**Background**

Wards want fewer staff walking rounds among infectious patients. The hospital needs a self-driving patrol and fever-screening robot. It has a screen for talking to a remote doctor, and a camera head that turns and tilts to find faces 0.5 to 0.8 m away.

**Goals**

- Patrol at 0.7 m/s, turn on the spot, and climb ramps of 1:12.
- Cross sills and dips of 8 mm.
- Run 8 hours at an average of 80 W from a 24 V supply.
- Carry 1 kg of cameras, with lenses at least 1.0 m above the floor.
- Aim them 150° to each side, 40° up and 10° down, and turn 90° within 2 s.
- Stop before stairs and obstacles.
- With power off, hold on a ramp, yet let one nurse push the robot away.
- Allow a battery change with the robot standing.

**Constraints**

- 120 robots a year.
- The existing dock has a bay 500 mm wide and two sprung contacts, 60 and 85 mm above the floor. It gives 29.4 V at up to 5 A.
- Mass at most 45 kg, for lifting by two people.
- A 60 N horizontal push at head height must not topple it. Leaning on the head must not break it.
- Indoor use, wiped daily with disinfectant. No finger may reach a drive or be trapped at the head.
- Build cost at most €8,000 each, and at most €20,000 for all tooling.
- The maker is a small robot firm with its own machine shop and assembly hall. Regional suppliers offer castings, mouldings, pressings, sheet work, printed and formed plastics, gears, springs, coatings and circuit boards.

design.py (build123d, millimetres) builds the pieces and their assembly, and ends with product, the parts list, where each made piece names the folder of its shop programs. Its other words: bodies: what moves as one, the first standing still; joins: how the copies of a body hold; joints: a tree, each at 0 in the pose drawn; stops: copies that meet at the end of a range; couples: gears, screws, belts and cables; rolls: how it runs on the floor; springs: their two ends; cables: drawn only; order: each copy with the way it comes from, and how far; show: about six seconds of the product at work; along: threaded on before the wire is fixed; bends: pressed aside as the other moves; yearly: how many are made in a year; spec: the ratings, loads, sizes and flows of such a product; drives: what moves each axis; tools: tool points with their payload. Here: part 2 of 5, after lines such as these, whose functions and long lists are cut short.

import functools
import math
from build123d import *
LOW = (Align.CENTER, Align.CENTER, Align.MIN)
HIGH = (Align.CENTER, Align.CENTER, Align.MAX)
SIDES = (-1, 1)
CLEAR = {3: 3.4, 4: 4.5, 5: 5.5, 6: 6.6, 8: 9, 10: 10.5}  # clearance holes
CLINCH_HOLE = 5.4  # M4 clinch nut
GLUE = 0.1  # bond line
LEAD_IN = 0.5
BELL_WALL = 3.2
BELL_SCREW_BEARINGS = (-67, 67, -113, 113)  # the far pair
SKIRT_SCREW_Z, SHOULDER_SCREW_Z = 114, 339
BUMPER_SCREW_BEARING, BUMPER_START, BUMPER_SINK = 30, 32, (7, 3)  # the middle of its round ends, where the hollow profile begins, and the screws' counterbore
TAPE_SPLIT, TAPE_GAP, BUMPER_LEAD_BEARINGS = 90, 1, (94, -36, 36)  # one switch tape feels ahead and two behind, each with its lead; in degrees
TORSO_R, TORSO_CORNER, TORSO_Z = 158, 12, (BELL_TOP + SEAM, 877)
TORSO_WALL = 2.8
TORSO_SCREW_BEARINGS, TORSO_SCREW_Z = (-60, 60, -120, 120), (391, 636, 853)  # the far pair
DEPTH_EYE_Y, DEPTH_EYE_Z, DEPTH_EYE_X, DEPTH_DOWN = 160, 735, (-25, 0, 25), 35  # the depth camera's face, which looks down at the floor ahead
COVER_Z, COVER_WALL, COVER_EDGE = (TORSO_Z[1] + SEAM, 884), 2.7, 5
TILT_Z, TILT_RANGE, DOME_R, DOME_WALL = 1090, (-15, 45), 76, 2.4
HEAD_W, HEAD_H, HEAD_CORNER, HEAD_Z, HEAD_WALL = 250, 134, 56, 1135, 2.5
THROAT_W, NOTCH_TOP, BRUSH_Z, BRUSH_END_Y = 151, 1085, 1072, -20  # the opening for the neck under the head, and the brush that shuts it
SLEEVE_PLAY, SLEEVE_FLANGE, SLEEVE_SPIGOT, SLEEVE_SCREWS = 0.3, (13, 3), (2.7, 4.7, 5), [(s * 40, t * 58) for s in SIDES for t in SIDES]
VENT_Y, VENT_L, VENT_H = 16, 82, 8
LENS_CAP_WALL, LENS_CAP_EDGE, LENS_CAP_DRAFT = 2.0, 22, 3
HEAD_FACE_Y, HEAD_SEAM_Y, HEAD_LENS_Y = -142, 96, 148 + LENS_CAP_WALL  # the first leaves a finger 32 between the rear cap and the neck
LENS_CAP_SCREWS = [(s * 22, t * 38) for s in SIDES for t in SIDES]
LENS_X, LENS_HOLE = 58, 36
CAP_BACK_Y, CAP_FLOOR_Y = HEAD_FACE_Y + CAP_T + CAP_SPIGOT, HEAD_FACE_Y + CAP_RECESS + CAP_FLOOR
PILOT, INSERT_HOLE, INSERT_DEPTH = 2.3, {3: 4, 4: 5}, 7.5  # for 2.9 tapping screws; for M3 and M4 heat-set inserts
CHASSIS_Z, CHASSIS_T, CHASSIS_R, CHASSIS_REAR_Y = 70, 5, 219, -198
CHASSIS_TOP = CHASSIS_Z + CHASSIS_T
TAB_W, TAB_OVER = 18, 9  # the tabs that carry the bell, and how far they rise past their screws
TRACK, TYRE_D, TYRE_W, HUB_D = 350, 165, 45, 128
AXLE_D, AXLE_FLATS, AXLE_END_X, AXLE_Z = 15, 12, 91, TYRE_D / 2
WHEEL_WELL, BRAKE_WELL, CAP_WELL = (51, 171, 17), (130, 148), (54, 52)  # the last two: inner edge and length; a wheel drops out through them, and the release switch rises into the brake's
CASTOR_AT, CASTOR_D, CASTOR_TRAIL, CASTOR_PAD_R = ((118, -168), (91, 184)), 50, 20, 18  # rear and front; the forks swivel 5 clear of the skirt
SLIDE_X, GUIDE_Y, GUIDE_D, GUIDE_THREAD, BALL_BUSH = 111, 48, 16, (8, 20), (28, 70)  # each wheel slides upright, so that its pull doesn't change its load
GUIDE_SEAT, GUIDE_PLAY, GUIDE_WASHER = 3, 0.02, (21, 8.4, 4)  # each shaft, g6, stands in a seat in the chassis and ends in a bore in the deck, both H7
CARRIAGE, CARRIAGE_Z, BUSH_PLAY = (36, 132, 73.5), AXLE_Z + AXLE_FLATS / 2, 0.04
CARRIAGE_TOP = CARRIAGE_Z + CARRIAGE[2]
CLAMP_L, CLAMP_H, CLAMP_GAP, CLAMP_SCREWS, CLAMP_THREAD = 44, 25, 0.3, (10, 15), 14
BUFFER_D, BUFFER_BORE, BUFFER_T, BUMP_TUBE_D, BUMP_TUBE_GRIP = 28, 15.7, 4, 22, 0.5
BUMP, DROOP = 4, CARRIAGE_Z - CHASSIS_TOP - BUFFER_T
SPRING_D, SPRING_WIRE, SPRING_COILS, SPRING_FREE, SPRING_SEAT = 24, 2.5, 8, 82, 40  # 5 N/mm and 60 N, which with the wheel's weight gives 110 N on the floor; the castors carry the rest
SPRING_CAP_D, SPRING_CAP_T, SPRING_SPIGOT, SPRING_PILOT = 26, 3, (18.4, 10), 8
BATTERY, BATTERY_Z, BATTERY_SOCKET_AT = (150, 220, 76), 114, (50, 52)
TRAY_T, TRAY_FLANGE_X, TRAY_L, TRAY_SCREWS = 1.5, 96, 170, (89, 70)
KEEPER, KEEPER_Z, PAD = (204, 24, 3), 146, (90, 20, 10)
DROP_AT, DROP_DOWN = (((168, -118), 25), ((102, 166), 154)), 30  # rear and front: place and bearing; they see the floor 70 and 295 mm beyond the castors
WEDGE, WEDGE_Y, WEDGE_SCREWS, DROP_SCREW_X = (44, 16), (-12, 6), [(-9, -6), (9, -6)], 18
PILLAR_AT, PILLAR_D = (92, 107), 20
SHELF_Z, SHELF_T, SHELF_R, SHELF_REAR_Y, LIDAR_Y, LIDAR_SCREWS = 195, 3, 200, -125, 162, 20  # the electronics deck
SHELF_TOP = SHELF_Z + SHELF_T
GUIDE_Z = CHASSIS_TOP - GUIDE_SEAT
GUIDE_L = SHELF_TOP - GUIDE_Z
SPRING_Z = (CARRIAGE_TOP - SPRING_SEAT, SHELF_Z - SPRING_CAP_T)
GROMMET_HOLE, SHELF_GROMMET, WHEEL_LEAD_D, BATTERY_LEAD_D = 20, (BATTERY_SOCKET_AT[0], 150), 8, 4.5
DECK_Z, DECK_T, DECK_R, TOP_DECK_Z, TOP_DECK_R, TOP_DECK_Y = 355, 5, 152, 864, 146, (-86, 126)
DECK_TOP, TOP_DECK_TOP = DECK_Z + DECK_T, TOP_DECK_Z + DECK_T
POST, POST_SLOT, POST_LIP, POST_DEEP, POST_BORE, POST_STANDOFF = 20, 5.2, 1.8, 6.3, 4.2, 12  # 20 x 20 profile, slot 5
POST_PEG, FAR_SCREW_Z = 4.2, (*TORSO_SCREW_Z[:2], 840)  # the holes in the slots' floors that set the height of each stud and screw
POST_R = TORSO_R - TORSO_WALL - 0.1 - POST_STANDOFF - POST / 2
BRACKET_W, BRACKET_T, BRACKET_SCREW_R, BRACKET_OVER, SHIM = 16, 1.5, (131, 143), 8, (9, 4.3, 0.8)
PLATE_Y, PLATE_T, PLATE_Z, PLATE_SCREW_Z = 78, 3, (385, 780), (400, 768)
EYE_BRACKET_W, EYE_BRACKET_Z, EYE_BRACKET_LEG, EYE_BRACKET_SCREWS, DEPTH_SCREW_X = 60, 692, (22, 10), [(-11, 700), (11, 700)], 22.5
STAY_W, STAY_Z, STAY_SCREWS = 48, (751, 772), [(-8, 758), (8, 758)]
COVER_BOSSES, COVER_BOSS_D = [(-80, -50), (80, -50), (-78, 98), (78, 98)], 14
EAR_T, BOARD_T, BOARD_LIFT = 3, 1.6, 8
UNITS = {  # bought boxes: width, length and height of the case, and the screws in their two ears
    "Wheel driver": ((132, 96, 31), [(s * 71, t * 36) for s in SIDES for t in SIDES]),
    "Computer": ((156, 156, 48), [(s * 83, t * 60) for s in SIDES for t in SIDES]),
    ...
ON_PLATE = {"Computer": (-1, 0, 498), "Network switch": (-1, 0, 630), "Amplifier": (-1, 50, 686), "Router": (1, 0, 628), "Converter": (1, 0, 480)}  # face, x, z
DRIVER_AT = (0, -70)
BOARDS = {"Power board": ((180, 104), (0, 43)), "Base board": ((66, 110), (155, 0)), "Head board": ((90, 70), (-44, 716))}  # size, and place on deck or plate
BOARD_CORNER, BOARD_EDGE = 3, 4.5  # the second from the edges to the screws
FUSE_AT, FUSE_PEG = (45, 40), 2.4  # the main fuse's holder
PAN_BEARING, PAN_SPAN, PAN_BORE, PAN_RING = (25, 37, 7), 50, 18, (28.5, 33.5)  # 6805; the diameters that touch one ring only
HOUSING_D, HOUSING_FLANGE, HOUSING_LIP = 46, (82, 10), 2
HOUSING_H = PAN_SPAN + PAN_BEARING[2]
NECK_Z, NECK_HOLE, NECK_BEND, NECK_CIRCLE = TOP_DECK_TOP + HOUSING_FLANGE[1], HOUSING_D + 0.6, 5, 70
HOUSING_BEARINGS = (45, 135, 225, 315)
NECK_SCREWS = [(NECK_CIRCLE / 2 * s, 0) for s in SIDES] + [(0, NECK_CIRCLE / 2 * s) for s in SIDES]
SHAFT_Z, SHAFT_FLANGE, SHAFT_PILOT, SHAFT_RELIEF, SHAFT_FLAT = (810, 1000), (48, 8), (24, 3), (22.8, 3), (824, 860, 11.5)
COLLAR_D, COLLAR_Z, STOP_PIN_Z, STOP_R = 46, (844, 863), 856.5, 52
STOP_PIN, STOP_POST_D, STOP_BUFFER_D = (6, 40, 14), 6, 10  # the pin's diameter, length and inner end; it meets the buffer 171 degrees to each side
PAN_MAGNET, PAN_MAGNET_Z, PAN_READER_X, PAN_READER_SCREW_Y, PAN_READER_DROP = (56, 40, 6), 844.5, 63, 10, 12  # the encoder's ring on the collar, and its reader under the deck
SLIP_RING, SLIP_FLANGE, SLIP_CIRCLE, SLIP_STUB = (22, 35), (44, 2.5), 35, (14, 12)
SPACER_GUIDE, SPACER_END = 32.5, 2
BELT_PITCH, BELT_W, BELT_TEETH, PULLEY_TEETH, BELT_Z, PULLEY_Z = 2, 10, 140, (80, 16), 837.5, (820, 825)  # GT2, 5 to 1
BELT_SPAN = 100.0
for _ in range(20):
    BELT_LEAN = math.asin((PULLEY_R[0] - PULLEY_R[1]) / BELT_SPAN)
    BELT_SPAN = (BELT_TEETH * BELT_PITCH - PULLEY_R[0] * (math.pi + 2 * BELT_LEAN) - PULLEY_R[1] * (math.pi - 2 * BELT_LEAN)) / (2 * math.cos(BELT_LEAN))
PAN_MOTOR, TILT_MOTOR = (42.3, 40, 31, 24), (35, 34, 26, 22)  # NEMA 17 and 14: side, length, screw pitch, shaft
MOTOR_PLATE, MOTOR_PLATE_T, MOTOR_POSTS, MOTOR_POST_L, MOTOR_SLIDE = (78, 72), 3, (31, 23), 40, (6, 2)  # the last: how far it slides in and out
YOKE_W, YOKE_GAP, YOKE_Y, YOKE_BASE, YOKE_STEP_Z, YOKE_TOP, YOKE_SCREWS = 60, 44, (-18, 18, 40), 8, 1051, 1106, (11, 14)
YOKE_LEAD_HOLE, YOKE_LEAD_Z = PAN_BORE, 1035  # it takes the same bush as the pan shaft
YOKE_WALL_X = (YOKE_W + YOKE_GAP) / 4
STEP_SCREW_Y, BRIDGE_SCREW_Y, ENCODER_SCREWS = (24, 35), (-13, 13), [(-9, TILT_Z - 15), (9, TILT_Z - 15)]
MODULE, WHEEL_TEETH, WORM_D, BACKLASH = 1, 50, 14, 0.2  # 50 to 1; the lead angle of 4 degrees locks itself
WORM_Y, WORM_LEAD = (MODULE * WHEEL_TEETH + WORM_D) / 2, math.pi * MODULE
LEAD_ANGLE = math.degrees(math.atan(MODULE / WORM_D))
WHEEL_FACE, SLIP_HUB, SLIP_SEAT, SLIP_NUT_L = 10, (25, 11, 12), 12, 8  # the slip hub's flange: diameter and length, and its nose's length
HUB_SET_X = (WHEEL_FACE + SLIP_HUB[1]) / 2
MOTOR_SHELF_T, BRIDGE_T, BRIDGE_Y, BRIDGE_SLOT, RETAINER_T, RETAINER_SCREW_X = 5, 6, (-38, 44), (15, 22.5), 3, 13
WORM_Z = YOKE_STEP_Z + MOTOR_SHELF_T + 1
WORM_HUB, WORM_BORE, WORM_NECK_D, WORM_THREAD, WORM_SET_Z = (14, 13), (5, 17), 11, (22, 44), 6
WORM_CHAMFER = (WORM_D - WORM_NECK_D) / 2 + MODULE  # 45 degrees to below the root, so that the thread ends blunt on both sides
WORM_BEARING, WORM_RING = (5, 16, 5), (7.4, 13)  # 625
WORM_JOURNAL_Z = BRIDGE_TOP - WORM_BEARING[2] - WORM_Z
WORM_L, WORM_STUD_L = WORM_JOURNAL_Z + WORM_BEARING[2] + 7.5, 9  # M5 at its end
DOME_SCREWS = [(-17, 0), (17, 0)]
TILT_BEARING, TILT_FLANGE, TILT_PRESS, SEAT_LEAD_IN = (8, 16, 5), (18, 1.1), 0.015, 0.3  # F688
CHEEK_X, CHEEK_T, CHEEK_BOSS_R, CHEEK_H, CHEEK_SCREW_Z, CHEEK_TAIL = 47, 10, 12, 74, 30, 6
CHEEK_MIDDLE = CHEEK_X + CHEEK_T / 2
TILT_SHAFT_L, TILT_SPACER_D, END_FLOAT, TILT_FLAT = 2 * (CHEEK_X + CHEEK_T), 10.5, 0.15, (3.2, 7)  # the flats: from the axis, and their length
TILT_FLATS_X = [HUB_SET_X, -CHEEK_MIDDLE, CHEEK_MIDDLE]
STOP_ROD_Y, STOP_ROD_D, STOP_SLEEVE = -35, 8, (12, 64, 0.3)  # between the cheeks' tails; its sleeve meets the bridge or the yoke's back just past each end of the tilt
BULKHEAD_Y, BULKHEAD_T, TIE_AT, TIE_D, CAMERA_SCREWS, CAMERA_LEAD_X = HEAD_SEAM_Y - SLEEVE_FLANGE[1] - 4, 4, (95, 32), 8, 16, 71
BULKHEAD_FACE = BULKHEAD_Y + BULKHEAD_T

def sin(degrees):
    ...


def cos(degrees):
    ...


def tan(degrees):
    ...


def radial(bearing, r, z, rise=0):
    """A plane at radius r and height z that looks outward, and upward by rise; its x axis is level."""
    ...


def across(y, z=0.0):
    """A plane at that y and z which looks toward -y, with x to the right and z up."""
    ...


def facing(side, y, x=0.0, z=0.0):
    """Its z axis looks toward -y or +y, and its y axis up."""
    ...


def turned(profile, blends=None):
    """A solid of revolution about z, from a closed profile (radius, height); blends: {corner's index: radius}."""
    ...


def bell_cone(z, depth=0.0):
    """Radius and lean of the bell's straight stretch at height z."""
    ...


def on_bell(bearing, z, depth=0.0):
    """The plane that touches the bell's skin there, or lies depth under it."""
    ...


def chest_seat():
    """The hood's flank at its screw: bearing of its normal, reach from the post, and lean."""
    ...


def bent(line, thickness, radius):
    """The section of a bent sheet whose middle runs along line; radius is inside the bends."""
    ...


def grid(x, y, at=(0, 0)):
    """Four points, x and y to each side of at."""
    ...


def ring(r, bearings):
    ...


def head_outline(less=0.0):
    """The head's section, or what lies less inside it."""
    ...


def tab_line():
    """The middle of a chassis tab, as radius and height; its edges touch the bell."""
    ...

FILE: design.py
def upright(bearing):
    """The plane through the z axis at that bearing; its x is the radius."""
    return Plane((0, 0, 0), (sin(bearing), -cos(bearing), 0), (-cos(bearing), -sin(bearing), 0))


def castor_places():
    return [(s * x, y) for x, y in CASTOR_AT for s in SIDES]


def wedge_places():
    """The drop sensors' wedges: two under the chassis, two under the electronics deck; each looks along its y axis."""
    return [Location((s * x, y, z), (0, 0, s * bearing + 180)) for ((x, y), bearing), z in zip(DROP_AT, (CHASSIS_Z, SHELF_Z)) for s in SIDES]


def wedge_screws(places):
    return [tuple((place * Pos(*at)).position)[:2] for place in places for at in WEDGE_SCREWS]


def chassis_holes():
    """Drilled in a jig: {diameter: places}; whole numbers are threads."""
    return {CLEAR[3]: wedge_screws(wedge_places()[:2])}


def chassis_outline():
    with BuildSketch() as outline:
        Circle(CHASSIS_R)
        with Locations(*castor_places()):
            Circle(CASTOR_PAD_R)
        with Locations((0, CHASSIS_REAR_Y)):
            Rectangle(400, 50, align=(Align.CENTER, Align.MAX), mode=Mode.SUBTRACT)
        for side in SIDES:
            with Locations((side * TRACK / 2, 0)):
                RectangleRounded(*WHEEL_WELL, mode=Mode.SUBTRACT)
            for edge, length in (BRAKE_WELL, CAP_WELL):
                with Locations((side * (edge + TRACK / 2) / 2, 0)):
                    RectangleRounded(TRACK / 2 - edge, length, 6, mode=Mode.SUBTRACT)
        for d, places in ((CLEAR[6], grid(*PILLAR_AT)), (CLEAR[8], grid(SLIDE_X, GUIDE_Y)), (CLEAR[10], castor_places())):
            with Locations(*places):
                Circle(d / 2, mode=Mode.SUBTRACT)
    return outline.sketch


def drill(holes, z, depth):
    """Takes {diameter: places} out of the part that is being built, from z upward."""
    for d, places in holes.items():
        with Locations(*[(x, y, z) for x, y in places]):
            Cylinder(d / 2, depth, align=LOW, mode=Mode.SUBTRACT)


def guide_mouths(plate, z):
    """The edges of the four bores for the guide shafts; these are bored in one set-up, so that each pair stands as the carriage's bushes do."""
    return [e for e in plate.edges().filter_by(GeomType.CIRCLE) if abs(e.radius - GUIDE_D / 2) < GLUE and abs(e.arc_center.Z - z) < GLUE]


def make_chassis_plate():
    with BuildPart() as plate:
        extrude(Plane.XY.offset(CHASSIS_Z) * chassis_outline(), amount=CHASSIS_T)
        for bearing in BELL_SCREW_BEARINGS:
            extrude(upright(bearing) * bent(tab_line(), CHASSIS_T, CHASSIS_T), amount=TAB_W / 2, both=True)
            with Locations(on_bell(bearing, SKIRT_SCREW_Z).location):
                Cylinder(2, 20, mode=Mode.SUBTRACT)  # M4
        drill(chassis_holes(), CHASSIS_Z, CHASSIS_T)
        drill({GUIDE_D: grid(SLIDE_X, GUIDE_Y)}, GUIDE_Z, GUIDE_SEAT)
        chamfer(guide_mouths(plate, CHASSIS_TOP), SEAT_LEAD_IN)
    return plate.part


def tray_line():
    """The middle of the battery tray's sheet, which hangs under the electronics deck."""
    x, z, top = BATTERY[0] / 2 + 1 + TRAY_T / 2, BATTERY_Z - TRAY_T / 2, SHELF_Z - TRAY_T / 2
    return [(-TRAY_FLANGE_X, top), (-x, top), (-x, z), (x, z), (x, top), (TRAY_FLANGE_X, top)]


def tray_holes():
    """For its clinch nuts, and for the two studs of the power board that stand over its flanges."""
    return {CLINCH_HOLE: grid(*TRAY_SCREWS), CLEAR[4]: board_screws("Power board")[:4:2]}


def make_battery_tray():
    with BuildPart() as tray:
        extrude(Plane.XZ * bent(tray_line(), TRAY_T, TRAY_T), amount=TRAY_L / 2, both=True)
        drill(tray_holes(), SHELF_Z - TRAY_T, TRAY_T)
    return tray.part


def make_battery_keeper():
    """Across two pillars, at each end of the battery."""
    with BuildPart() as keeper:
        with BuildSketch():
            RectangleRounded(*KEEPER[:2], 3)
        extrude(amount=KEEPER[2])
        drill({CLEAR[5]: [(s * PILLAR_AT[0], 0) for s in SIDES]}, 0, KEEPER[2])
    return keeper.part


def make_battery_pad():
    with BuildPart() as pad:
        with BuildSketch():
            RectangleRounded(*PAD[:2], 4)
        extrude(amount=PAD[2])
    return pad.part


def carriage_outline():
    with BuildSketch() as outline:
        RectangleRounded(*CARRIAGE[:2], 6)
    return outline.sketch


def make_carriage():
    """Carries a wheel's axle under its middle, a ball bush at each end, and the spring between them."""
    bushes = [(0, s * GUIDE_Y) for s in SIDES]
    with BuildPart() as carriage:
        extrude(Plane.XY.offset(CARRIAGE_Z) * carriage_outline(), amount=CARRIAGE[2])
        drill({GUIDE_D + 2: bushes}, CARRIAGE_Z, CARRIAGE[2])
        drill({BALL_BUSH[0] + BUSH_PLAY: bushes}, CARRIAGE_TOP - BALL_BUSH[1], BALL_BUSH[1])
        drill({SPRING_D + 1: [(0, 0)]}, SPRING_Z[0], SPRING_SEAT)
        chamfer(carriage.faces().sort_by(Axis.Z)[-1].inner_wires().edges(), LEAD_IN)
        drill({6: grid(*CLAMP_SCREWS)}, CARRIAGE_Z, CLAMP_THREAD)  # M6
    return carriage.part


def make_axle_cap():
    """Draws the axle's two flats against the carriage; z = 0 is its top."""
    with BuildPart() as cap:
        with BuildSketch():
            RectangleRounded(CARRIAGE[0], CLAMP_L, 2)
        extrude(amount=-CLAMP_H)
        Box(CARRIAGE[0], AXLE_D + 0.1, AXLE_FLATS - CLAMP_GAP, align=HIGH, mode=Mode.SUBTRACT)
        drill({CLEAR[6]: grid(*CLAMP_SCREWS)}, -CLAMP_H, CLAMP_H)
    return cap.part


def wedge_face():
    """The middle of the wedge's sloping face, looking out and down."""
    return Plane((0, WEDGE_Y[1] - WEDGE[1] / 2 * sin(DROP_DOWN), -WEDGE[1] / 2 * cos(DROP_DOWN)), (-1, 0, 0), (0, cos(DROP_DOWN), -sin(DROP_DOWN))).location


def make_sensor_wedge():
    (width, slope), (back, front) = WEDGE, WEDGE_Y
    foot = -slope * cos(DROP_DOWN)
    with BuildPart() as wedge:
        with BuildSketch(Plane.YZ):
            Polygon((back, 0), (back, foot), (front - slope * sin(DROP_DOWN), foot), (front, 0), align=None)
        extrude(amount=width / 2, both=True)
        drill({PILOT: WEDGE_SCREWS}, foot, -foot)
        with Locations(*[wedge_face() * Pos(s * DROP_SCREW_X, 0) for s in SIDES]):
            Cylinder(PILOT / 2, 8.5, align=HIGH, mode=Mode.SUBTRACT)
    return wedge.part


def make_tube(outer, inner, length):
    with BuildPart() as tube:
        Cylinder(outer / 2, length, align=LOW)
        Cylinder(inner / 2, length, align=LOW, mode=Mode.SUBTRACT)
    return tube.part


def make_wheel_spring():
    return make_tube(SPRING_D, SPRING_D - 2 * SPRING_WIRE, SPRING_Z[1] - SPRING_Z[0])


def make_buffer_ring():
    return make_tube(BUFFER_D, BUFFER_BORE, BUFFER_T)


def make_spring_cap():
    """Its pilot stands in the electronics deck."""
    spigot, foot, pilot, top = SPRING_SPIGOT[0] / 2, -SPRING_SPIGOT[1], SPRING_PILOT / 2, SPRING_CAP_T + SHELF_T
    return turned([(0, foot), (spigot - LEAD_IN, foot), (spigot, foot + LEAD_IN), (spigot, 0), (SPRING_CAP_D / 2, 0), (SPRING_CAP_D / 2, SPRING_CAP_T),
                   (pilot, SPRING_CAP_T), (pilot, top - LEAD_IN), (pilot - LEAD_IN, top), (0, top)])


# ======== Frame, all

def make_tapped_rod(d, length, thread, deep):
    with BuildPart() as rod:
        Cylinder(d / 2, length, align=LOW)
        chamfer(rod.edges().filter_by(GeomType.CIRCLE), LEAD_IN)
        for z in (0, length - deep):
            drill({thread: [(0, 0)]}, z, deep)
    return rod.part


RODS = {"Upper pillar": (PILLAR_D, DECK_Z - SHELF_TOP, 6, 15), "Tie rod": (TIE_D, BULKHEAD_Y - CAP_BACK_Y, 4, 10), "Stop rod": (STOP_ROD_D, 2 * CHEEK_X, 4, 10)}
LOWER_PILLAR_L, PILLAR_THREAD = SHELF_Z - CHASSIS_TOP, 15


def make_lower_pillar():
    """Square, with a cross hole for a battery keeper."""
    with BuildPart() as pillar:
        Box(PILLAR_D, PILLAR_D, LOWER_PILLAR_L, align=LOW)
        for z in (0, LOWER_PILLAR_L - PILLAR_THREAD):
            drill({6: [(0, 0)]}, z, PILLAR_THREAD)  # M6
        with Locations(across(0, KEEPER_Z - CHASSIS_TOP).location):
            Cylinder(2.5, PILLAR_D, mode=Mode.SUBTRACT)  # M5
    return pillar.part


def make_upper_pillar():
    return make_tapped_rod(*RODS["Upper pillar"])


def make_tie_rod():
    return make_tapped_rod(*RODS["Tie rod"])


def make_stop_rod():
    return make_tapped_rod(*RODS["Stop rod"])


def board_holes(name):
    """In its corners; the long power board has two more between them."""
    x, y = (size / 2 - BOARD_EDGE for size in BOARDS[name][0])
    return grid(x, y) + [(0, s * y) for s in SIDES if name == "Power board"]


def board_screws(name):
    at = BOARDS[name][1]
    return [(at[0] + x, at[1] + y) for x, y in board_holes(name)]


def make_deck(outline, holes, thickness):
    with BuildPart() as deck:
        extrude(outline, amount=thickness)
        drill(holes, 0, thickness)
    return deck.part


def electronics_deck_outline():
    with BuildSketch() as outline:
        Circle(SHELF_R)
        with Locations((0, SHELF_REAR_Y)):
            Rectangle(2 * SHELF_R, SHELF_R, align=(Align.CENTER, Align.MAX), mode=Mode.SUBTRACT)
        fillet(outline.vertices().group_by(Axis.Y)[0], 20)
        for d, places in ((GROMMET_HOLE, [SHELF_GROMMET]), (CLEAR[8], grid(SLIDE_X, GUIDE_Y)), (SPRING_PILOT + 0.4, [(s * SLIDE_X, 0) for s in SIDES]), (CLEAR[6], grid(*PILLAR_AT)),
                          (CLEAR[4], grid(*TRAY_SCREWS)), (CLEAR[3], grid(LIDAR_SCREWS, LIDAR_SCREWS, (0, LIDAR_Y)) + wedge_screws(wedge_places()[2:]))):
            with Locations(*places):
                Circle(d / 2, mode=Mode.SUBTRACT)
    return outline.sketch


def electronics_deck_holes():
    return {3: [(DRIVER_AT[0] + x, DRIVER_AT[1] + y) for x, y in UNITS["Wheel driver"][1]] + board_screws("Power board") + board_screws("Base board")}


def make_electronics_deck():
    with BuildPart() as deck:
        add(make_deck(electronics_deck_outline(), electronics_deck_holes(), SHELF_T))
        drill({GUIDE_D: grid(SLIDE_X, GUIDE_Y)}, 0, SHELF_T)
        chamfer(guide_mouths(deck, 0), SEAT_LEAD_IN)
    return deck.part


def upper_deck_outline():
    with BuildSketch() as outline:
        Circle(DECK_R)
        RectangleRounded(170, 130, 30, mode=Mode.SUBTRACT)  # the harness and the cooling air pass here
        with Locations((0, 104)):
            SlotOverall(56, 24, mode=Mode.SUBTRACT)
        for d, places in ((CLEAR[6], grid(*PILLAR_AT)), (CLEAR[5], ring(POST_R, TORSO_SCREW_BEARINGS))):
            with Locations(*places):
                Circle(d / 2, mode=Mode.SUBTRACT)
    return outline.sketch


def upper_deck_holes():
    return {4: [p for r in BRACKET_SCREW_R for p in ring(r, BELL_SCREW_BEARINGS)]}


def make_upper_deck():
    return make_deck(upper_deck_outline(), upper_deck_holes(), DECK_T)


def top_deck_outline():
    with BuildSketch() as outline:
        Circle(TOP_DECK_R)
        with Locations((0, sum(TOP_DECK_Y) / 2)):
            Rectangle(2 * TOP_DECK_R + 2, TOP_DECK_Y[1] - TOP_DECK_Y[0], mode=Mode.INTERSECT)
        Circle(PAN_RING[1] / 2, mode=Mode.SUBTRACT)
        with Locations(*[(s * 100, 10) for s in SIDES]):
            RectangleRounded(50, 76, 14, mode=Mode.SUBTRACT)
        with Locations(*ring(POST_R, TORSO_SCREW_BEARINGS), *ring(NECK_CIRCLE / 2, HOUSING_BEARINGS)):
            Circle(CLEAR[5] / 2, mode=Mode.SUBTRACT)
    return outline.sketch


def top_deck_holes():
    return {4: grid(*MOTOR_POSTS, (0, BELT_SPAN)), 5.1: [(-STOP_R, 0)], 3: [(PAN_READER_X, s * PAN_READER_SCREW_Y) for s in SIDES], CLEAR[3]: COVER_BOSSES}


def make_top_deck():
    return make_deck(top_deck_outline(), top_deck_holes(), DECK_T)


def post_section():
    half, floor = POST / 2, POST / 2 - POST_DEEP
    with BuildSketch() as section:
        RectangleRounded(POST, POST, 1.5)
        with PolarLocations(0, 4):
            slot = [(half + 1, POST_SLOT / 2), (half - POST_LIP, POST_SLOT / 2), (half - POST_LIP, 5.8), (half - POST_LIP - 1.3, 5.8), (floor, 2.55)]
            Polygon(*slot, *[(x, -y) for x, y in slot[::-1]], align=None, mode=Mode.SUBTRACT)
        Circle(POST_BORE / 2, mode=Mode.SUBTRACT)
    return section.sketch


def post_pegs():
    """On the floors of the outer and the inner slot, looking out of them."""
    return [facing(side, side * (POST / 2 - POST_DEEP), z=z - DECK_TOP) for side, heights in ((-1, FAR_SCREW_Z), (1, PLATE_SCREW_Z)) for z in heights]


def make_frame_post():
    length = TOP_DECK_Z - DECK_TOP
    with BuildPart() as post:
        extrude(post_section(), amount=length)
        for z in (0, length - 14):
            drill({5: [(0, 0)]}, z, 14)  # M5
        with Locations(*post_pegs()):
            Cylinder(POST_PEG / 2, POST / 2 - POST_DEEP, align=HIGH, mode=Mode.SUBTRACT)
    return post.part


def bracket_line(start, foot_z, seat, lean, wall):
    """The middle of a shell bracket's sheet as radius and height, and its nut's place on it: the leg lies behind the screw's seat."""
    depth = wall + BRACKET_W**2 / (8 * TORSO_R) + 0.02 + BRACKET_T / 2
    r, z = seat[0] - depth * cos(lean), seat[1] - depth * sin(lean)
    return [(start, foot_z), (r - (foot_z - z) * tan(lean), foot_z), (r + BRACKET_OVER * sin(lean), z - BRACKET_OVER * cos(lean))], (r, z)


def shoulder_bracket_line():
    r, lean = bell_cone(SHOULDER_SCREW_Z)
    return bracket_line(BRACKET_SCREW_R[0] - 7, DECK_Z - BRACKET_T / 2, (r, SHOULDER_SCREW_Z), lean, BELL_WALL)


def chest_bracket_line():
    _, reach, lean = chest_seat()
    return bracket_line(-9, TOP_DECK_TOP + BRACKET_T / 2, (reach, TORSO_SCREW_Z[2]), lean, TORSO_WALL + SHIM[2] - 0.1)


def nut_seat(line, nut):
    """On a bracket's leg, inside, looking inward."""
    down = (Vector(line[2]) - Vector(line[1])).normalized()
    return Plane((nut[0], 0, nut[1]), (0, 1, 0), (down.Y, 0, -down.X)).offset(BRACKET_T / 2).location


def make_bracket(line, nut, holes):
    with BuildPart() as bracket:
        extrude(Plane.XZ * bent(line, BRACKET_T, BRACKET_T), amount=BRACKET_W / 2, both=True)
        drill(holes, line[0][1] - BRACKET_T / 2, BRACKET_T)
        with Locations(nut_seat(line, nut)):
            Cylinder(CLINCH_HOLE / 2, 4, mode=Mode.SUBTRACT)
    return bracket.part


def make_shoulder_bracket():
    return make_bracket(*shoulder_bracket_line(), {CLEAR[4]: [(r, 0) for r in BRACKET_SCREW_R]})


def make_chest_bracket():
    return make_bracket(*chest_bracket_line(), {CLEAR[5]: [(0, 0)]})


def plate_line():
    """The middle of the equipment plate's sheet, seen from above; its flanges lie on the far posts."""
    flange = radial(TORSO_SCREW_BEARINGS[3], POST_R - POST / 2 - PLATE_T / 2, 0)
    end, corner = (flange.origin + flange.x_dir * s for s in (-11, (PLATE_Y - flange.origin.Y) / flange.x_dir.Y))
    return [(-end.X, end.Y), (-corner.X, PLATE_Y), (corner.X, PLATE_Y), (end.X, end.Y)]


def plate_threads():
    """The M3 holes in the equipment plate, as x and z."""
    return [(x + u, z + v) for name, (_, x, z) in ON_PLATE.items() for u, v in UNITS[name][1]] + board_screws("Head board") + EYE_BRACKET_SCREWS + STAY_SCREWS


def plate_seats():
    return [radial(b, POST_R - POST / 2 - PLATE_T, z).location * Rot(180, 0, 0) for b in TORSO_SCREW_BEARINGS[2:] for z in PLATE_SCREW_Z]


PLATE_WINDOWS = [(-78, 592), (78, 592), (60, 765)]  # for cables, as x and z


def make_equipment_plate():
    with BuildPart() as plate:
        extrude(Plane.XY.offset(PLATE_Z[0]) * bent(plate_line(), PLATE_T, PLATE_T), amount=PLATE_Z[1] - PLATE_Z[0], dir=(0, 0, 1))
        with BuildSketch(across(PLATE_Y)):
            with Locations(*plate_threads()):
                Circle(1.5)
            with Locations(*PLATE_WINDOWS):
                Circle(GROMMET_HOLE / 2)
        extrude(amount=PLATE_T, both=True, mode=Mode.SUBTRACT)
        with Locations(*plate_seats()):
            Cylinder(CLEAR[4] / 2, 6, mode=Mode.SUBTRACT)
    return plate.part

def depth_seat(behind=0.0):
    """The depth camera's back, or a plane behind it; its y axis points up the slope."""
    return Plane((0, DEPTH_EYE_Y, DEPTH_EYE_Z), (-1, 0, 0), (0, cos(DEPTH_DOWN), -sin(DEPTH_DOWN))).offset(-DEPTH_CAMERA[2] - behind)


def camera_bracket_line():
    """As y and z; it reaches from the equipment plate into the pod."""
    near = PLATE_Y + (PLATE_T + BRACKET_T) / 2
    knee, tip = (depth_seat(BRACKET_T / 2).from_local_coords((0, side * reach)) for side, reach in zip(SIDES, EYE_BRACKET_LEG))
    return [(near, EYE_BRACKET_Z), (near, knee.Z), (knee.Y, knee.Z), (tip.Y, tip.Z)]


def camera_bracket_holes():
    return [facing(1, camera_bracket_line()[0][0], x, z) for x, z in EYE_BRACKET_SCREWS] + [depth_seat(BRACKET_T / 2).location * Pos(s * DEPTH_SCREW_X, 0) for s in SIDES]


def make_camera_bracket():
    with BuildPart() as bracket:
        extrude(Plane.YZ * bent(camera_bracket_line(), BRACKET_T, BRACKET_T), amount=EYE_BRACKET_W / 2, both=True)
        with Locations(*camera_bracket_holes()):
            Cylinder(CLEAR[3] / 2, 2 * BRACKET_T, mode=Mode.SUBTRACT)
    return bracket.part


SLIP_SCREWS = ring(SLIP_CIRCLE / 2, (0, 120, 240))
STAY_LINE = [(PLATE_Y - PLATE_T, STAY_Z[0]), (PLATE_Y - PLATE_T, STAY_Z[1]), (-STAY_W / 2, STAY_Z[1])]  # as y and z


def make_cable_stay():
    """Holds the slip ring under the pan shaft."""
    with BuildPart() as stay:
        extrude(Plane.YZ * bent(STAY_LINE, PLATE_T, PLATE_T), amount=STAY_W / 2, both=True)
        drill({SLIP_RING[0] + 0.5: [(0, 0)], 3: SLIP_SCREWS}, STAY_Z[1] - PLATE_T / 2, PLATE_T)
        with BuildSketch(across(PLATE_Y)):
            with Locations(*STAY_SCREWS):
                Circle(CLEAR[3] / 2)
        extrude(amount=2 * PLATE_T, mode=Mode.SUBTRACT)
    return stay.part


COVER_BOSS_H = COVER_Z[1] - COVER_WALL - GLUE - TOP_DECK_TOP


def make_cover_boss():
    return make_tube(COVER_BOSS_D, PILOT, COVER_BOSS_H)


def make_board(name, pegs=None):
    with BuildPart() as board:
        with BuildSketch():
            RectangleRounded(*BOARDS[name][0], BOARD_CORNER)
        extrude(amount=BOARD_T)
        drill({3.2: board_holes(name), **(pegs or {})}, 0, BOARD_T)
    return board.part


def make_power_board():
    return make_board("Power board", {FUSE_PEG: [FUSE_AT]})


def make_base_board():
    return make_board("Base board")


def make_head_board():
    return make_board("Head board")


# ======== Pan axis, all

def make_pan_housing():
    """Both bearings go in from below, against its lip; the top deck shuts them in."""
    bore, (flange, thick), top = PAN_BEARING[1] / 2, HOUSING_FLANGE, HOUSING_H + HOUSING_LIP
    with BuildPart() as housing:
        add(turned([(bore, LEAD_IN), (bore + LEAD_IN, 0), (flange / 2, 0), (flange / 2, thick), (HOUSING_D / 2, thick), (HOUSING_D / 2, top - LEAD_IN),
                    (HOUSING_D / 2 - LEAD_IN, top), (PAN_RING[1] / 2, top), (PAN_RING[1] / 2, HOUSING_H), (bore, HOUSING_H)]))
        drill({5: ring(NECK_CIRCLE / 2, HOUSING_BEARINGS), 3: NECK_SCREWS}, 0, thick)
    return housing.part


BEARING_SPACER = (PAN_BEARING[1] - 0.1, PAN_RING[1], PAN_SPAN - PAN_BEARING[2])


def make_bearing_spacer():
    return make_tube(*BEARING_SPACER)


def make_inner_spacer():
    """Carries the nut's clamping force past the balls; the outer spacer keeps it within reach of the shaft's chamfer."""
    bore, end, guide, length = PAN_BEARING[0] / 2 + 0.1, PAN_RING[0] / 2, SPACER_GUIDE / 2, BEARING_SPACER[2]
    half = [(bore, LEAD_IN), (bore + LEAD_IN, 0), (end, 0), (end, SPACER_END), (guide, SPACER_END)]
    return turned([*half, *[(r, length - z) for r, z in half[::-1]]])


def make_pan_shaft():
    """Hollow for the head's cables; M25 x 1.5 at its foot."""
    (foot, top), seat, shoulder, bore = SHAFT_Z, PAN_BEARING[0] / 2, TOP_DECK_TOP + HOUSING_H, PAN_BORE / 2
    under, relief, pilot = top - SHAFT_FLANGE[1], PULLEY_Z[0], SHAFT_PILOT[0] / 2 - 0.02
    with BuildPart() as shaft:
        add(turned([(bore, foot), (seat - 1, foot), (seat, foot + 1), (seat, relief), (SHAFT_RELIEF[0] / 2, relief), (SHAFT_RELIEF[0] / 2, relief + SHAFT_RELIEF[1]),
                    (seat, relief + SHAFT_RELIEF[1]), (seat, shoulder), (PAN_RING[0] / 2, shoulder), (PAN_RING[0] / 2, under), (SHAFT_FLANGE[0] / 2, under),
                    (SHAFT_FLANGE[0] / 2, top), (pilot, top), (pilot, top + SHAFT_PILOT[1] - LEAD_IN), (pilot - LEAD_IN, top + SHAFT_PILOT[1]), (bore, top + SHAFT_PILOT[1])]))
        with Locations((-SHAFT_FLAT[2], 0, SHAFT_FLAT[0])):  # for the set screws of pulley and collar
            Box(5, 20, SHAFT_FLAT[1] - SHAFT_FLAT[0], align=(Align.MAX, Align.CENTER, Align.MIN), mode=Mode.SUBTRACT)
        drill({4: grid(*YOKE_SCREWS)}, under, SHAFT_FLANGE[1])
    return shaft.part


def collar_seat():
    """The step for the encoder's ring."""
    r, shoulder = PAN_MAGNET[1] / 2 - 0.02, PAN_MAGNET_Z + PAN_MAGNET[2]
    return [(r - LEAD_IN, COLLAR_Z[0]), (r, COLLAR_Z[0] + LEAD_IN), (r, shoulder), (COLLAR_D / 2, shoulder)]


def make_stop_collar():
    """Bears on the lower inner ring, and carries the encoder's ring and the pin that meets the buffer."""
    bore = PAN_BEARING[0] / 2 + 0.03
    with BuildPart() as collar:
        add(turned([(bore, COLLAR_Z[0]), *collar_seat(), (COLLAR_D / 2, COLLAR_Z[1]), (PAN_RING[0] / 2, COLLAR_Z[1]), (PAN_RING[0] / 2, TOP_DECK_TOP), (bore, TOP_DECK_TOP)]))
        with Locations(Location((0, 0, STOP_PIN_Z), (0, 90, 0))):
            Cylinder(STOP_PIN[0] / 2, COLLAR_D, align=LOW, mode=Mode.SUBTRACT)
        with Locations(Location((0, 0, STOP_PIN_Z), (0, -90, 0))):
            Cylinder(2.5, COLLAR_D, align=LOW, mode=Mode.SUBTRACT)  # M5
    return collar.part


def make_motor_plate():
    """It slides in to take the belt, and out to tighten it; its screws are reached from below."""
    inward, outward = MOTOR_SLIDE
    with BuildPart() as plate:
        with BuildSketch():
            RectangleRounded(*MOTOR_PLATE, 6)
            with Locations(*grid(*MOTOR_POSTS, (0, (inward - outward) / 2))):
                SlotCenterToCenter(inward + outward, CLEAR[4], rotation=90, mode=Mode.SUBTRACT)
        extrude(amount=MOTOR_PLATE_T)
        drill({MOTOR_PILOT[0] + 0.3: [(0, 0)], CLEAR[3]: grid(PAN_MOTOR[2] / 2, PAN_MOTOR[2] / 2)}, 0, MOTOR_PLATE_T)
    return plate.part


# ======== Tilt axis and head frame, all

def yoke_outline():
    """Seen along y, as x and z."""
    with BuildSketch() as outline:
        with Locations((0, SHAFT_Z[1])):
            Rectangle(YOKE_W, YOKE_TOP - SHAFT_Z[1], align=(Align.CENTER, Align.MIN))
        with Locations((0, SHAFT_Z[1] + YOKE_BASE)):
            RectangleRounded(YOKE_GAP, 200, 6.5, align=(Align.CENTER, Align.MIN), mode=Mode.SUBTRACT)
    return outline.sketch


YOKE_THREADS = {YOKE_STEP_Z: [(s * YOKE_WALL_X, y) for s in SIDES for y in STEP_SCREW_Y], YOKE_TOP: [(s * YOKE_WALL_X, y) for s in SIDES for y in BRIDGE_SCREW_Y]}
YOKE_THREAD_DEPTH = 8


def make_tilt_yoke():
    with BuildPart() as yoke:
        extrude(across(YOKE_Y[2]) * yoke_outline(), amount=YOKE_Y[2] - YOKE_Y[0], dir=(0, -1, 0))
        with Locations((0, YOKE_Y[1], YOKE_STEP_Z)):  # the step for the motor shelf
            Box(YOKE_W, 40, 80, align=(Align.CENTER, Align.MIN, Align.MIN), mode=Mode.SUBTRACT)
        with Locations(Location((0, 0, TILT_Z), (0, 90, 0))):
            Cylinder((TILT_BEARING[1] - TILT_PRESS) / 2, YOKE_W, mode=Mode.SUBTRACT)
        chamfer([e for e in yoke.edges().filter_by(GeomType.CIRCLE) if abs(e.arc_center.X) > YOKE_W / 2 - GLUE], SEAT_LEAD_IN)
        with Locations(Location((0, 0, YOKE_LEAD_Z), (0, 90, 0))):  # for the network lead
            Cylinder(YOKE_LEAD_HOLE / 2, YOKE_W, mode=Mode.SUBTRACT)
        with Locations(*[Location((0, y, z), (0, -90, 0)) for y, z in ENCODER_SCREWS]):
            Cylinder(CLEAR[3] / 2, YOKE_W, align=LOW, mode=Mode.SUBTRACT)
        drill({SHAFT_PILOT[0]: [(0, 0)], CLEAR[4]: grid(*YOKE_SCREWS)}, SHAFT_Z[1], YOKE_BASE + 1)
        for z, places in YOKE_THREADS.items():
            drill({3: places}, z - YOKE_THREAD_DEPTH, YOKE_THREAD_DEPTH)
    return yoke.part


def motor_shelf_outline():
    with BuildSketch() as outline:
        with Locations((0, YOKE_Y[1] + 0.4)):
            Rectangle(YOKE_W + 2, 33, align=(Align.CENTER, Align.MIN))
        chamfer(outline.vertices().group_by(Axis.Y)[-1], 9)
        with Locations((0, WORM_Y - 6)):
            RectangleRounded(YOKE_GAP - 2, 26, 3)
        with Locations((0, WORM_Y)):
            Circle(11.1, mode=Mode.SUBTRACT)  # the motor's pilot of 22
    return outline.sketch


def motor_shelf_holes():
    return {CLEAR[3]: YOKE_THREADS[YOKE_STEP_Z] + grid(TILT_MOTOR[2] / 2, TILT_MOTOR[2] / 2, (0, WORM_Y))}


def make_motor_shelf():
    return make_deck(motor_shelf_outline(), motor_shelf_holes(), MOTOR_SHELF_T)


def bridge_outline():
    with BuildSketch() as outline:
        with Locations((0, BRIDGE_Y[0])):
            Rectangle(YOKE_W, BRIDGE_Y[1] - BRIDGE_Y[0], align=(Align.CENTER, Align.MIN))
        chamfer(outline.vertices().group_by(Axis.Y)[-1], 4)
        with Locations((0, BRIDGE_SLOT[1])):  # the worm wheel stands up through it
            RectangleRounded(BRIDGE_SLOT[0], 80, 3.5, align=(Align.CENTER, Align.MAX), mode=Mode.SUBTRACT)
    return outline.sketch


RETAINER_SCREWS = [(s * RETAINER_SCREW_X, WORM_Y) for s in SIDES]


def make_worm_bridge():
    """Its bearing takes the worm's thrust off the motor; its tails stop the head as it looks down."""
    with BuildPart() as bridge:
        extrude(bridge_outline(), amount=BRIDGE_T)
        drill({CLEAR[3]: YOKE_THREADS[YOKE_TOP], 3: RETAINER_SCREWS + DOME_SCREWS, WORM_RING[1]: [(0, WORM_Y)]}, 0, BRIDGE_T)
        drill({WORM_BEARING[1]: [(0, WORM_Y)]}, BRIDGE_T - WORM_BEARING[2], WORM_BEARING[2])
    return bridge.part


def make_bearing_retainer():
    with BuildPart() as retainer:
        with BuildSketch():
            SlotCenterToCenter(2 * RETAINER_SCREW_X - 8, WORM_BEARING[1] + 4)
        extrude(amount=RETAINER_T)
        drill({WORM_RING[1]: [(0, 0)], CLEAR[3]: [(s * RETAINER_SCREW_X, 0) for s in SIDES]}, 0, RETAINER_T)
    return retainer.part


WORM_ROOT_R = WORM_D / 2 - 1.25 * MODULE
WORM_ROOT_W = WORM_LEAD / 2 - 2.5 * MODULE * tan(20)
WORM_GROOVE_Z = TILT_Z - WORM_Z  # the groove lies on +x at the height of the wheel's axis


def worm_profile():
    """The blank's outside, from the hub up."""
    hub, neck, tip, journal = WORM_HUB[0] / 2, WORM_NECK_D / 2, WORM_D / 2 + MODULE, WORM_BEARING[0] / 2
    return [(hub, 0), (hub, WORM_HUB[1]), (neck, WORM_HUB[1]), (neck, WORM_THREAD[0]), (tip, WORM_THREAD[0] + WORM_CHAMFER), (tip, WORM_THREAD[1] - WORM_CHAMFER), (neck, WORM_THREAD[1]),
            (WORM_RING[0] / 2, WORM_THREAD[1]), (WORM_RING[0] / 2, WORM_JOURNAL_Z), (journal, WORM_JOURNAL_Z), (journal, WORM_L - LEAD_IN), (journal - LEAD_IN, WORM_L)]


def make_worm():
    """One start, right-handed; it runs in grease."""
    deep = 2.25 * MODULE + 0.3
    with BuildPart() as groove:
        with BuildLine() as helix:
            Helix(WORM_LEAD, WORM_LEAD, WORM_D / 2)
        with BuildSketch(Plane.XZ):
            half = [(WORM_ROOT_R, WORM_ROOT_W / 2), (WORM_ROOT_R + deep, WORM_ROOT_W / 2 + deep * tan(20))]
            Polygon(*[(r, -z) for r, z in half], *half[::-1], align=None)
        sweep(path=helix.wire(), is_frenet=True)
    with BuildPart() as worm:
        add(turned([(0, 0), *worm_profile(), (0, WORM_L)]))
        for turn in range(-4, 4):
            add(Pos(0, 0, WORM_GROOVE_Z + turn * WORM_LEAD) * groove.part, mode=Mode.SUBTRACT)
        drill({WORM_BORE[0]: [(0, 0)]}, 0, WORM_BORE[1])
        with Locations(Location((0, 0, WORM_SET_Z), (-90, 0, 0))):
            Cylinder(1.5, WORM_HUB[0], align=LOW, mode=Mode.SUBTRACT)  # M3
    return worm.part


def wheel_teeth():
    """Involute teeth, 20 degrees, the first on +x."""
    pitch = MODULE * WHEEL_TEETH / 2
    base, radii = pitch * cos(20), [pitch - 1.25 * MODULE, pitch - 0.2 * MODULE, pitch + MODULE]
    involute = lambda r: math.sqrt(r * r - base * base) / base - math.acos(base / r)
    halves = [(math.pi * MODULE / 2 - BACKLASH) / (2 * pitch) + involute(pitch) - involute(r) for r in radii]
    flank = lambda k, s: [(r * math.cos(2 * math.pi * k / WHEEL_TEETH + s * a), r * math.sin(2 * math.pi * k / WHEEL_TEETH + s * a)) for r, a in zip(radii, halves)]
    edges = []
    for k in range(WHEEL_TEETH):
        up, down = flank(k, -1), flank(k, 1)[::-1]
        edges += [Edge.make_three_point_arc(*up), Edge.make_line(up[-1], down[0]), Edge.make_three_point_arc(*down), Edge.make_line(down[-1], flank(k + 1, -1)[0])]
    return Face(Wire(edges))


WHEEL_BORE = SLIP_SEAT + 0.04


def make_worm_wheel():
    """Clamped between the slip hub's linings, so that a hand on the head turns it past the worm and breaks nothing."""
    twist = math.degrees(WHEEL_FACE * tan(LEAD_ANGLE) / (MODULE * WHEEL_TEETH / 2))
    with BuildPart() as wheel:
        add(Solid.make_loft([(Location((0, 0, s * WHEEL_FACE / 2), (0, 0, s * twist / 2)) * wheel_teeth()).outer_wire() for s in SIDES], ruled=True))
        Cylinder(WHEEL_BORE / 2, 2 * WHEEL_FACE, mode=Mode.SUBTRACT)
        chamfer([e for e in wheel.edges().filter_by(GeomType.CIRCLE) if abs(e.radius - WHEEL_BORE / 2) < GLUE], SEAT_LEAD_IN)
    return wheel.part


TILT_SHAFT_D = TILT_BEARING[0] - 0.01  # a sliding fit in the bearings, the hub and the cheeks
TILT_SPACER = (TILT_SPACER_D, TILT_BEARING[0] + 0.1, CHEEK_X - YOKE_W / 2 - TILT_FLANGE[1] - END_FLOAT)
TILT_COLLAR_X = (YOKE_W / 2 + TILT_FLANGE[1], CHEEK_X)


def make_tilt_shaft():
    """Along z. Its collar stops it on the right bearing; the set screws of hub and cheeks bear on flats that look up."""
    with BuildPart() as shaft:
        Cylinder(TILT_SHAFT_D / 2, TILT_SHAFT_L)
        chamfer(shaft.edges().filter_by(GeomType.CIRCLE), LEAD_IN)
        with Locations((0, 0, TILT_COLLAR_X[0])):
            Cylinder(TILT_SPACER_D / 2, TILT_COLLAR_X[1] - TILT_COLLAR_X[0], align=LOW)
        with Locations(*[(0, TILT_FLAT[0], x) for x in TILT_FLATS_X]):
            Box(TILT_SHAFT_D, 2, TILT_FLAT[1], align=(Align.CENTER, Align.MIN, Align.CENTER), mode=Mode.SUBTRACT)
    return shaft.part


def make_tilt_spacer():
    return make_tube(*TILT_SPACER)


CHEEK_WINDOW, CHEEK_RISE, CHEEK_FOOT = ((69, 55), 22), HEAD_Z - TILT_Z, 14
CHEEK_ARM, CHEEK_BACK_Y, CHEEK_BLENDS = (TILT_RANGE[1] - TILT_RANGE[0], 75), (5, 25), (6, 3)  # the arm's rise and length; its back at the boss and at the top


def cheek_outline():
    """As y and z from the tilt axis. Its arm rises through the dome's window, and comes down to the bulkhead outside the dome."""
    (rise, length), foot, top = CHEEK_ARM, CHEEK_RISE - CHEEK_H / 2, CHEEK_RISE + CHEEK_H / 2
    heel, nape = (CHEEK_BOSS_R * tan(rise / 2), -CHEEK_BOSS_R), (CHEEK_BACK_Y[0], CHEEK_BOSS_R)
    knee = (heel[0] + length * cos(rise), heel[1] + length * sin(rise))
    low, high = ([(STOP_ROD_Y - CHEEK_TAIL - 1, s * CHEEK_TAIL), (-CHEEK_BOSS_R, s * CHEEK_BOSS_R)] for s in SIDES)
    with BuildSketch() as outline:
        Polygon(*low, heel, knee, (BULKHEAD_Y - CHEEK_FOOT, foot), (BULKHEAD_Y, foot), (BULKHEAD_Y, top), (CHEEK_BACK_Y[1], top), nape, *high[::-1], align=None)
        fillet([v for v in outline.vertices() if v.X < BULKHEAD_Y - 1 and math.dist((v.X, v.Y), nape) > 1], CHEEK_BLENDS[0])
        fillet(outline.vertices().sort_by_distance(nape)[0], CHEEK_BLENDS[1])
    return outline.sketch


def make_head_cheek():
    with BuildPart() as cheek:
        extrude(cheek_outline(), amount=CHEEK_T / 2, both=True)
        drill({TILT_BEARING[0] + 0.02: [(0, 0)], CHEEK_WINDOW[1]: [CHEEK_WINDOW[0]], CLEAR[4]: [(STOP_ROD_Y, 0)]}, -CHEEK_T / 2, CHEEK_T)
        chamfer([e for e in cheek.edges().filter_by(GeomType.CIRCLE) if abs(e.radius - TILT_BEARING[0] / 2) < GLUE], SEAT_LEAD_IN)
        with Locations(Rot(-90, 0, 0)):
            Cylinder(2.5, CHEEK_BOSS_R, align=LOW, mode=Mode.SUBTRACT)  # M5
        with Locations(*[Location((BULKHEAD_Y, CHEEK_RISE + s * CHEEK_SCREW_Z, 0), (0, -90, 0)) for s in SIDES]):
            Cylinder(2, 10, align=LOW, mode=Mode.SUBTRACT)  # M4
    return cheek.part


CHEEK_SCREWS = grid(CHEEK_MIDDLE, CHEEK_SCREW_Z)
CAMERA_SEATS = [p for s in SIDES for p in grid(CAMERA_SCREWS, CAMERA_SCREWS, (s * LENS_X, 0))]


def bulkhead_outline():
    with BuildSketch() as outline:
        add(head_outline(HEAD_WALL + SLEEVE_PLAY + 0.2))
        with Locations(*[(s * HEAD_W / 2, 0) for s in SIDES]):  # the vent strips pass here
            RectangleRounded(14, VENT_H + 12, 2, mode=Mode.SUBTRACT)
        RectangleRounded(60, 56, 10, mode=Mode.SUBTRACT)
        for d, places in ((CLEAR[4], CHEEK_SCREWS + grid(*TIE_AT)), (14, [(s * CAMERA_LEAD_X, 0) for s in SIDES])):
            with Locations(*places):
                Circle(d / 2, mode=Mode.SUBTRACT)
    return outline.sketch


def bulkhead_holes():
    return {CLEAR[3]: CAMERA_SEATS, 3: LENS_CAP_SCREWS + SLEEVE_SCREWS}


def make_head_bulkhead():
    return make_deck(bulkhead_outline(), bulkhead_holes(), BULKHEAD_T)


# ======== Bought parts, to their catalogue sizes

SOCKET_HEADS = {3: (5.5, 3, 2.5), 4: (7, 4, 3), 5: (8.5, 5, 4), 6: (10, 6, 5)}  # ISO 4762: head, its height, key
BUTTON_HEADS = {3: (5.7, 1.65, 2), 4: (7.6, 2.2, 2.5), 5: (9.5, 2.75, 3), 6: (10.5, 3.3, 4), 8: (14, 4.4, 5)}  # ISO 7380
NUT_FLATS, INSERT_L = {3: 5.5, 4: 7, 5: 8, 10: 16}, 6
STOP_POST_L, STOP_POST_HEAD, STOP_POST_THREAD = 12, (10, 4.5), (5, 9.5)  # ISO 7379
CABLE_BUSH, GRIP_SQUEEZE = (9, PAN_BORE + 4, 1), 0.4
CASTOR_HEAD, CASTOR_STEM, CASTOR_KING, CASTOR_HUB, CASTOR_W, CASTOR_SHEET, CASTOR_PIN = (36, 4), (10, 15), 12, 22, 18, 2, 6
CASTOR_AXLE_Z = CASTOR_D / 2 - CHASSIS_Z
STANDOFFS = {"Board standoff": (3, BOARD_LIFT, 6), "Shell standoff": (4, POST_STANDOFF, 8), "Motor post": (4, MOTOR_POST_L, 8), "Reader standoff": (3, PAN_READER_DROP, 6),
             "Lens standoff": (3, round(HEAD_LENS_Y - LENS_CAP_WALL - BULKHEAD_FACE), 6)}  # thread, hexagon, stud
PANEL_PARTS = {"Stop button": (20, 5, 16, 15, 34), "Power button": (22, 2, 19, 17, 32), "Service socket": (15, 2, 12, 10, 20), "Charge jack": (10, 2, 8, 6.5, 13)}  # collar, its height, thread, case, depth
PANEL_NUTS = {"Stop button": (16, 19, 4), "Power button": (19, 22, 3), "Service socket": (12, 14, 3), "Charge jack": (8, 13, 4)}  # thread, flats, height
PANEL_THREAD_L, STOP_HEAD, STOP_RISE, STOP_TRAVEL = 8, (30, 14), 27, 4
XT60, BATTERY_HANDLE, LIDAR_BASE, LIDAR_TURRET = (16, 8, 6), (70, 22, 4), (60, 36), (56, 28)
DROP_SENSOR, DROP_EAR = (28, 13, 10), 2
SONAR_CASE, EYE_DEEP, DOCK_CASE, DOCK_Y = (40, 18, 9), 14, (36, 14), -231
TERMINAL_T, TERMINAL_L, TERMINAL_BARREL = 0.8, 18, 4.8
TERMINAL_WASHER, STRIP_WASHER = (9, 4.3, 1), (12, 4.3, 1)  # DIN 6796, pressed flat; ISO 7093, which at 0.8 N m bears on the insulator with 10 MPa
SWITCH_TAPE = (4, 24)  # in the bumper's hollow
FRONT_TAPE, REAR_TAPE = (TAPE_SPLIT + TAPE_GAP / 2, 360 - TAPE_SPLIT - TAPE_GAP / 2), (BUMPER_START + TAPE_GAP, TAPE_SPLIT - TAPE_GAP / 2)
FAN, SPEAKER, SPEAKER_FLANGE = (40, 10), (40, 18), 3.5
ANTENNA, ANTENNA_AT = (12, 100, 0.4), [(s * b, z) for s in SIDES for b, z in ((105, 700), (105, 560), (155, 450))]
DEPTH_CAMERA, MICROPHONES, CAMERA, WINDOW = (90, 25, 25), (104, 16, 4), (42, 26, 46), (42, 2)
PAN_NUT, PAN_READER_T, READER_GAP = (25, 38, 9), 8, 0.6
PULLEY_HUBS, PULLEY_SET, PULLEY_FLANGE = (38, 13), ((4, 7), (3, 3)), 1  # hub; set screw and its height over the hub's end
MOTOR_SHAFT, MOTOR_FLAT, MOTOR_PILOT, MOTOR_THREAD = 5, 2, (22, 2), 4
READER, MAGNET_RING = (24, 4), (20, SLIP_HUB[2] - SLIP_NUT_L)
INNER_RING = {PAN_BEARING: 28.8, WORM_BEARING: 8.5, TILT_BEARING: 10.6}


def key_socket(flats, top, depth):
    """Sinks a hexagon socket into the part that is being built."""
    add(Solid.extrude(Face(Wire.make_polygon([(x, y, top) for x, y in ring(flats / 2 / cos(30), range(0, 360, 60))])), (0, 0, -depth)), mode=Mode.SUBTRACT)


@functools.cache
def make_screw(standard, d, length):
    with BuildPart() as screw:
        Cylinder(d / 2, length, align=HIGH)
        if standard == "ISO4026":
            key_socket(d / 2, 0, 0.4 * length)
        elif standard == "ISO4762":
            head, high, key = SOCKET_HEADS[d]
            Cylinder(head / 2, high, align=LOW)
            key_socket(key, high, high / 2)
        elif standard != "ROD":
            head, high, key = BUTTON_HEADS[d] if standard == "ISO7380" else (5.5, 2.4, 2)
            Cylinder(head / 2, high, align=LOW)
            fillet(screw.edges().sort_by(Axis.Z)[-1], 0.8 * high)
            key_socket(key, high, high / 2)
    return screw.part


@functools.cache
def make_nut(d, flats, height, crown=0.0):
    with BuildPart() as nut:
        with BuildSketch():
            RegularPolygon(flats / 2, 6, major_radius=False)
        extrude(amount=height - crown)
        Cylinder(0.46 * flats if crown else d / 2, height, align=LOW)
        Cylinder(d / 2, height, align=LOW, mode=Mode.SUBTRACT)
    return nut.part


@functools.cache
def make_standoff(d, length, stud):
    with BuildPart() as standoff:
        with BuildSketch():
            RegularPolygon(NUT_FLATS[d] / 2, 6, major_radius=False)
        extrude(amount=length)
        Cylinder(d / 2, stud, align=HIGH)
        drill({d: [(0, 0)]}, length - 2 * d, 2 * d)
    return standoff.part


def make_stop_post():
    (head, high), (thread, end) = STOP_POST_HEAD, STOP_POST_THREAD
    with BuildPart() as screw:
        Cylinder(head / 2, high, align=LOW)
        Cylinder(STOP_POST_D / 2 - 0.015, STOP_POST_L, align=HIGH)
        Cylinder(thread / 2, STOP_POST_L + end, align=HIGH)
        key_socket(STOP_POST_D / 2, high, high / 2)
    return screw.part


def make_flanged(outer, inner, length, flange, thick):
    """A bush or clinch nut: its flange stands on z = 0, the rest hangs below."""
    return turned([(inner / 2, thick - length), (outer / 2, thick - length), (outer / 2, 0), (flange / 2, 0), (flange / 2, thick), (inner / 2, thick)])


def make_guide_shaft():
    return make_tapped_rod(GUIDE_D - GUIDE_PLAY, GUIDE_L, *GUIDE_THREAD)


def make_ball_bush():
    with BuildPart() as bush:
        Cylinder(BALL_BUSH[0] / 2, BALL_BUSH[1], align=LOW)
        chamfer(bush.edges().filter_by(GeomType.CIRCLE), LEAD_IN)
        Cylinder((GUIDE_D + GUIDE_PLAY) / 2, BALL_BUSH[1], align=LOW, mode=Mode.SUBTRACT)
    return bush.part


BUMP_TUBE_L = SHELF_Z - CARRIAGE_TOP - BUMP


def make_bump_tube():
    return make_tube(BUMP_TUBE_D, GUIDE_D - BUMP_TUBE_GRIP, BUMP_TUBE_L)


def make_clinch_nut():
    return make_flanged(CLINCH_HOLE, 4, 2.9, 7.9, 2)


def make_insert(d):
    return turned([(d / 2, -INSERT_L), (INSERT_HOLE[d] / 2, -INSERT_L), (INSERT_HOLE[d] / 2, 0), (d / 2, 0)])


def make_pan_nut():
    """Clamps pulley, collar and both inner rings against the shaft's shoulder."""
    with BuildPart() as nut:
        add(make_tube(PAN_NUT[1], PAN_NUT[0], PAN_NUT[2]))
        with PolarLocations(PAN_NUT[1] / 2, 4):
            Box(4, 5, PAN_NUT[2], align=LOW, mode=Mode.SUBTRACT)
    return nut.part


def make_encoder_ring():
    return make_tube(MAGNET_RING[0], WHEEL_BORE, MAGNET_RING[1])


def make_slip_hub():
    """About the wheel's middle; its set screw points to +y."""
    (flange, long, nose), bore, half = SLIP_HUB, TILT_BEARING[0] / 2 + 0.01, WHEEL_FACE / 2
    with BuildPart() as hub:
        add(turned([(bore, -half - nose), (SLIP_SEAT / 2, -half - nose), (SLIP_SEAT / 2, half), (flange / 2, half), (flange / 2, half + long),
                    (bore + LEAD_IN, half + long), (bore, half + long - LEAD_IN)]))
        with Locations(Location((0, 0, HUB_SET_X), (-90, 0, 0))):
            Cylinder(2.5, flange, align=LOW, mode=Mode.SUBTRACT)  # M5
    return hub.part


def make_slip_nut():
    """With its lining, pressure plate and disc springs."""
    with BuildPart() as nut:
        add(make_nut(SLIP_SEAT, 19, SLIP_NUT_L))
        add(make_tube(SLIP_HUB[0], SLIP_SEAT, SLIP_NUT_L / 2))
    return nut.part


def make_stop_sleeve():
    return make_tube(STOP_SLEEVE[0], STOP_ROD_D - STOP_SLEEVE[2], STOP_SLEEVE[1])


def make_throat_brush():
    """Its back is bonded in the head cap's notch; the neck parts the bristles as the head looks up."""
    with BuildPart() as brush:
        with BuildSketch(Plane.XY.offset(BRUSH_Z)):
            with Locations((0, CAP_FLOOR_Y + GLUE)):
                Rectangle(THROAT_W - 1, BRUSH_END_Y - CAP_FLOOR_Y, align=(Align.CENTER, Align.MIN))
            Circle(DOME_R - 0.5, mode=Mode.SUBTRACT)
        extrude(amount=1.5)
        with Locations((0, CAP_FLOOR_Y + GLUE, BRUSH_Z - 2)):
            Box(THROAT_W - 1, 1.5, 5.5, align=(Align.CENTER, Align.MIN, Align.MIN))
    return brush.part


def make_grommet():
    """Its groove takes a sheet whose middle lies on z = 0."""
    hole, half = GROMMET_HOLE / 2, PLATE_T / 2
    lip = [(hole, half), (hole + 2, half), (hole + 2, half + 1.5), (hole - 1.5, half + 1.5)]
    return turned([*lip, *[(r, -z) for r, z in lip[::-1]]])


def make_cable_bush():
    """One turns the slip ring's rotor, and gives where the two axes differ; the other guards the network lead in the yoke."""
    return make_flanged(PAN_BORE, SLIP_STUB[0], *CABLE_BUSH)


def make_slip_ring():
    """Its flange hangs under z = 0."""
    with BuildPart() as case:
        Cylinder(SLIP_RING[0] / 2, SLIP_RING[1], align=LOW)
        Cylinder(SLIP_FLANGE[0] / 2, SLIP_FLANGE[1], align=HIGH)
        drill({CLEAR[3]: SLIP_SCREWS}, -SLIP_FLANGE[1], SLIP_FLANGE[1])
        drill({SLIP_STUB[0] + 0.1: [(0, 0)]}, 2, SLIP_RING[1])
    return case.part
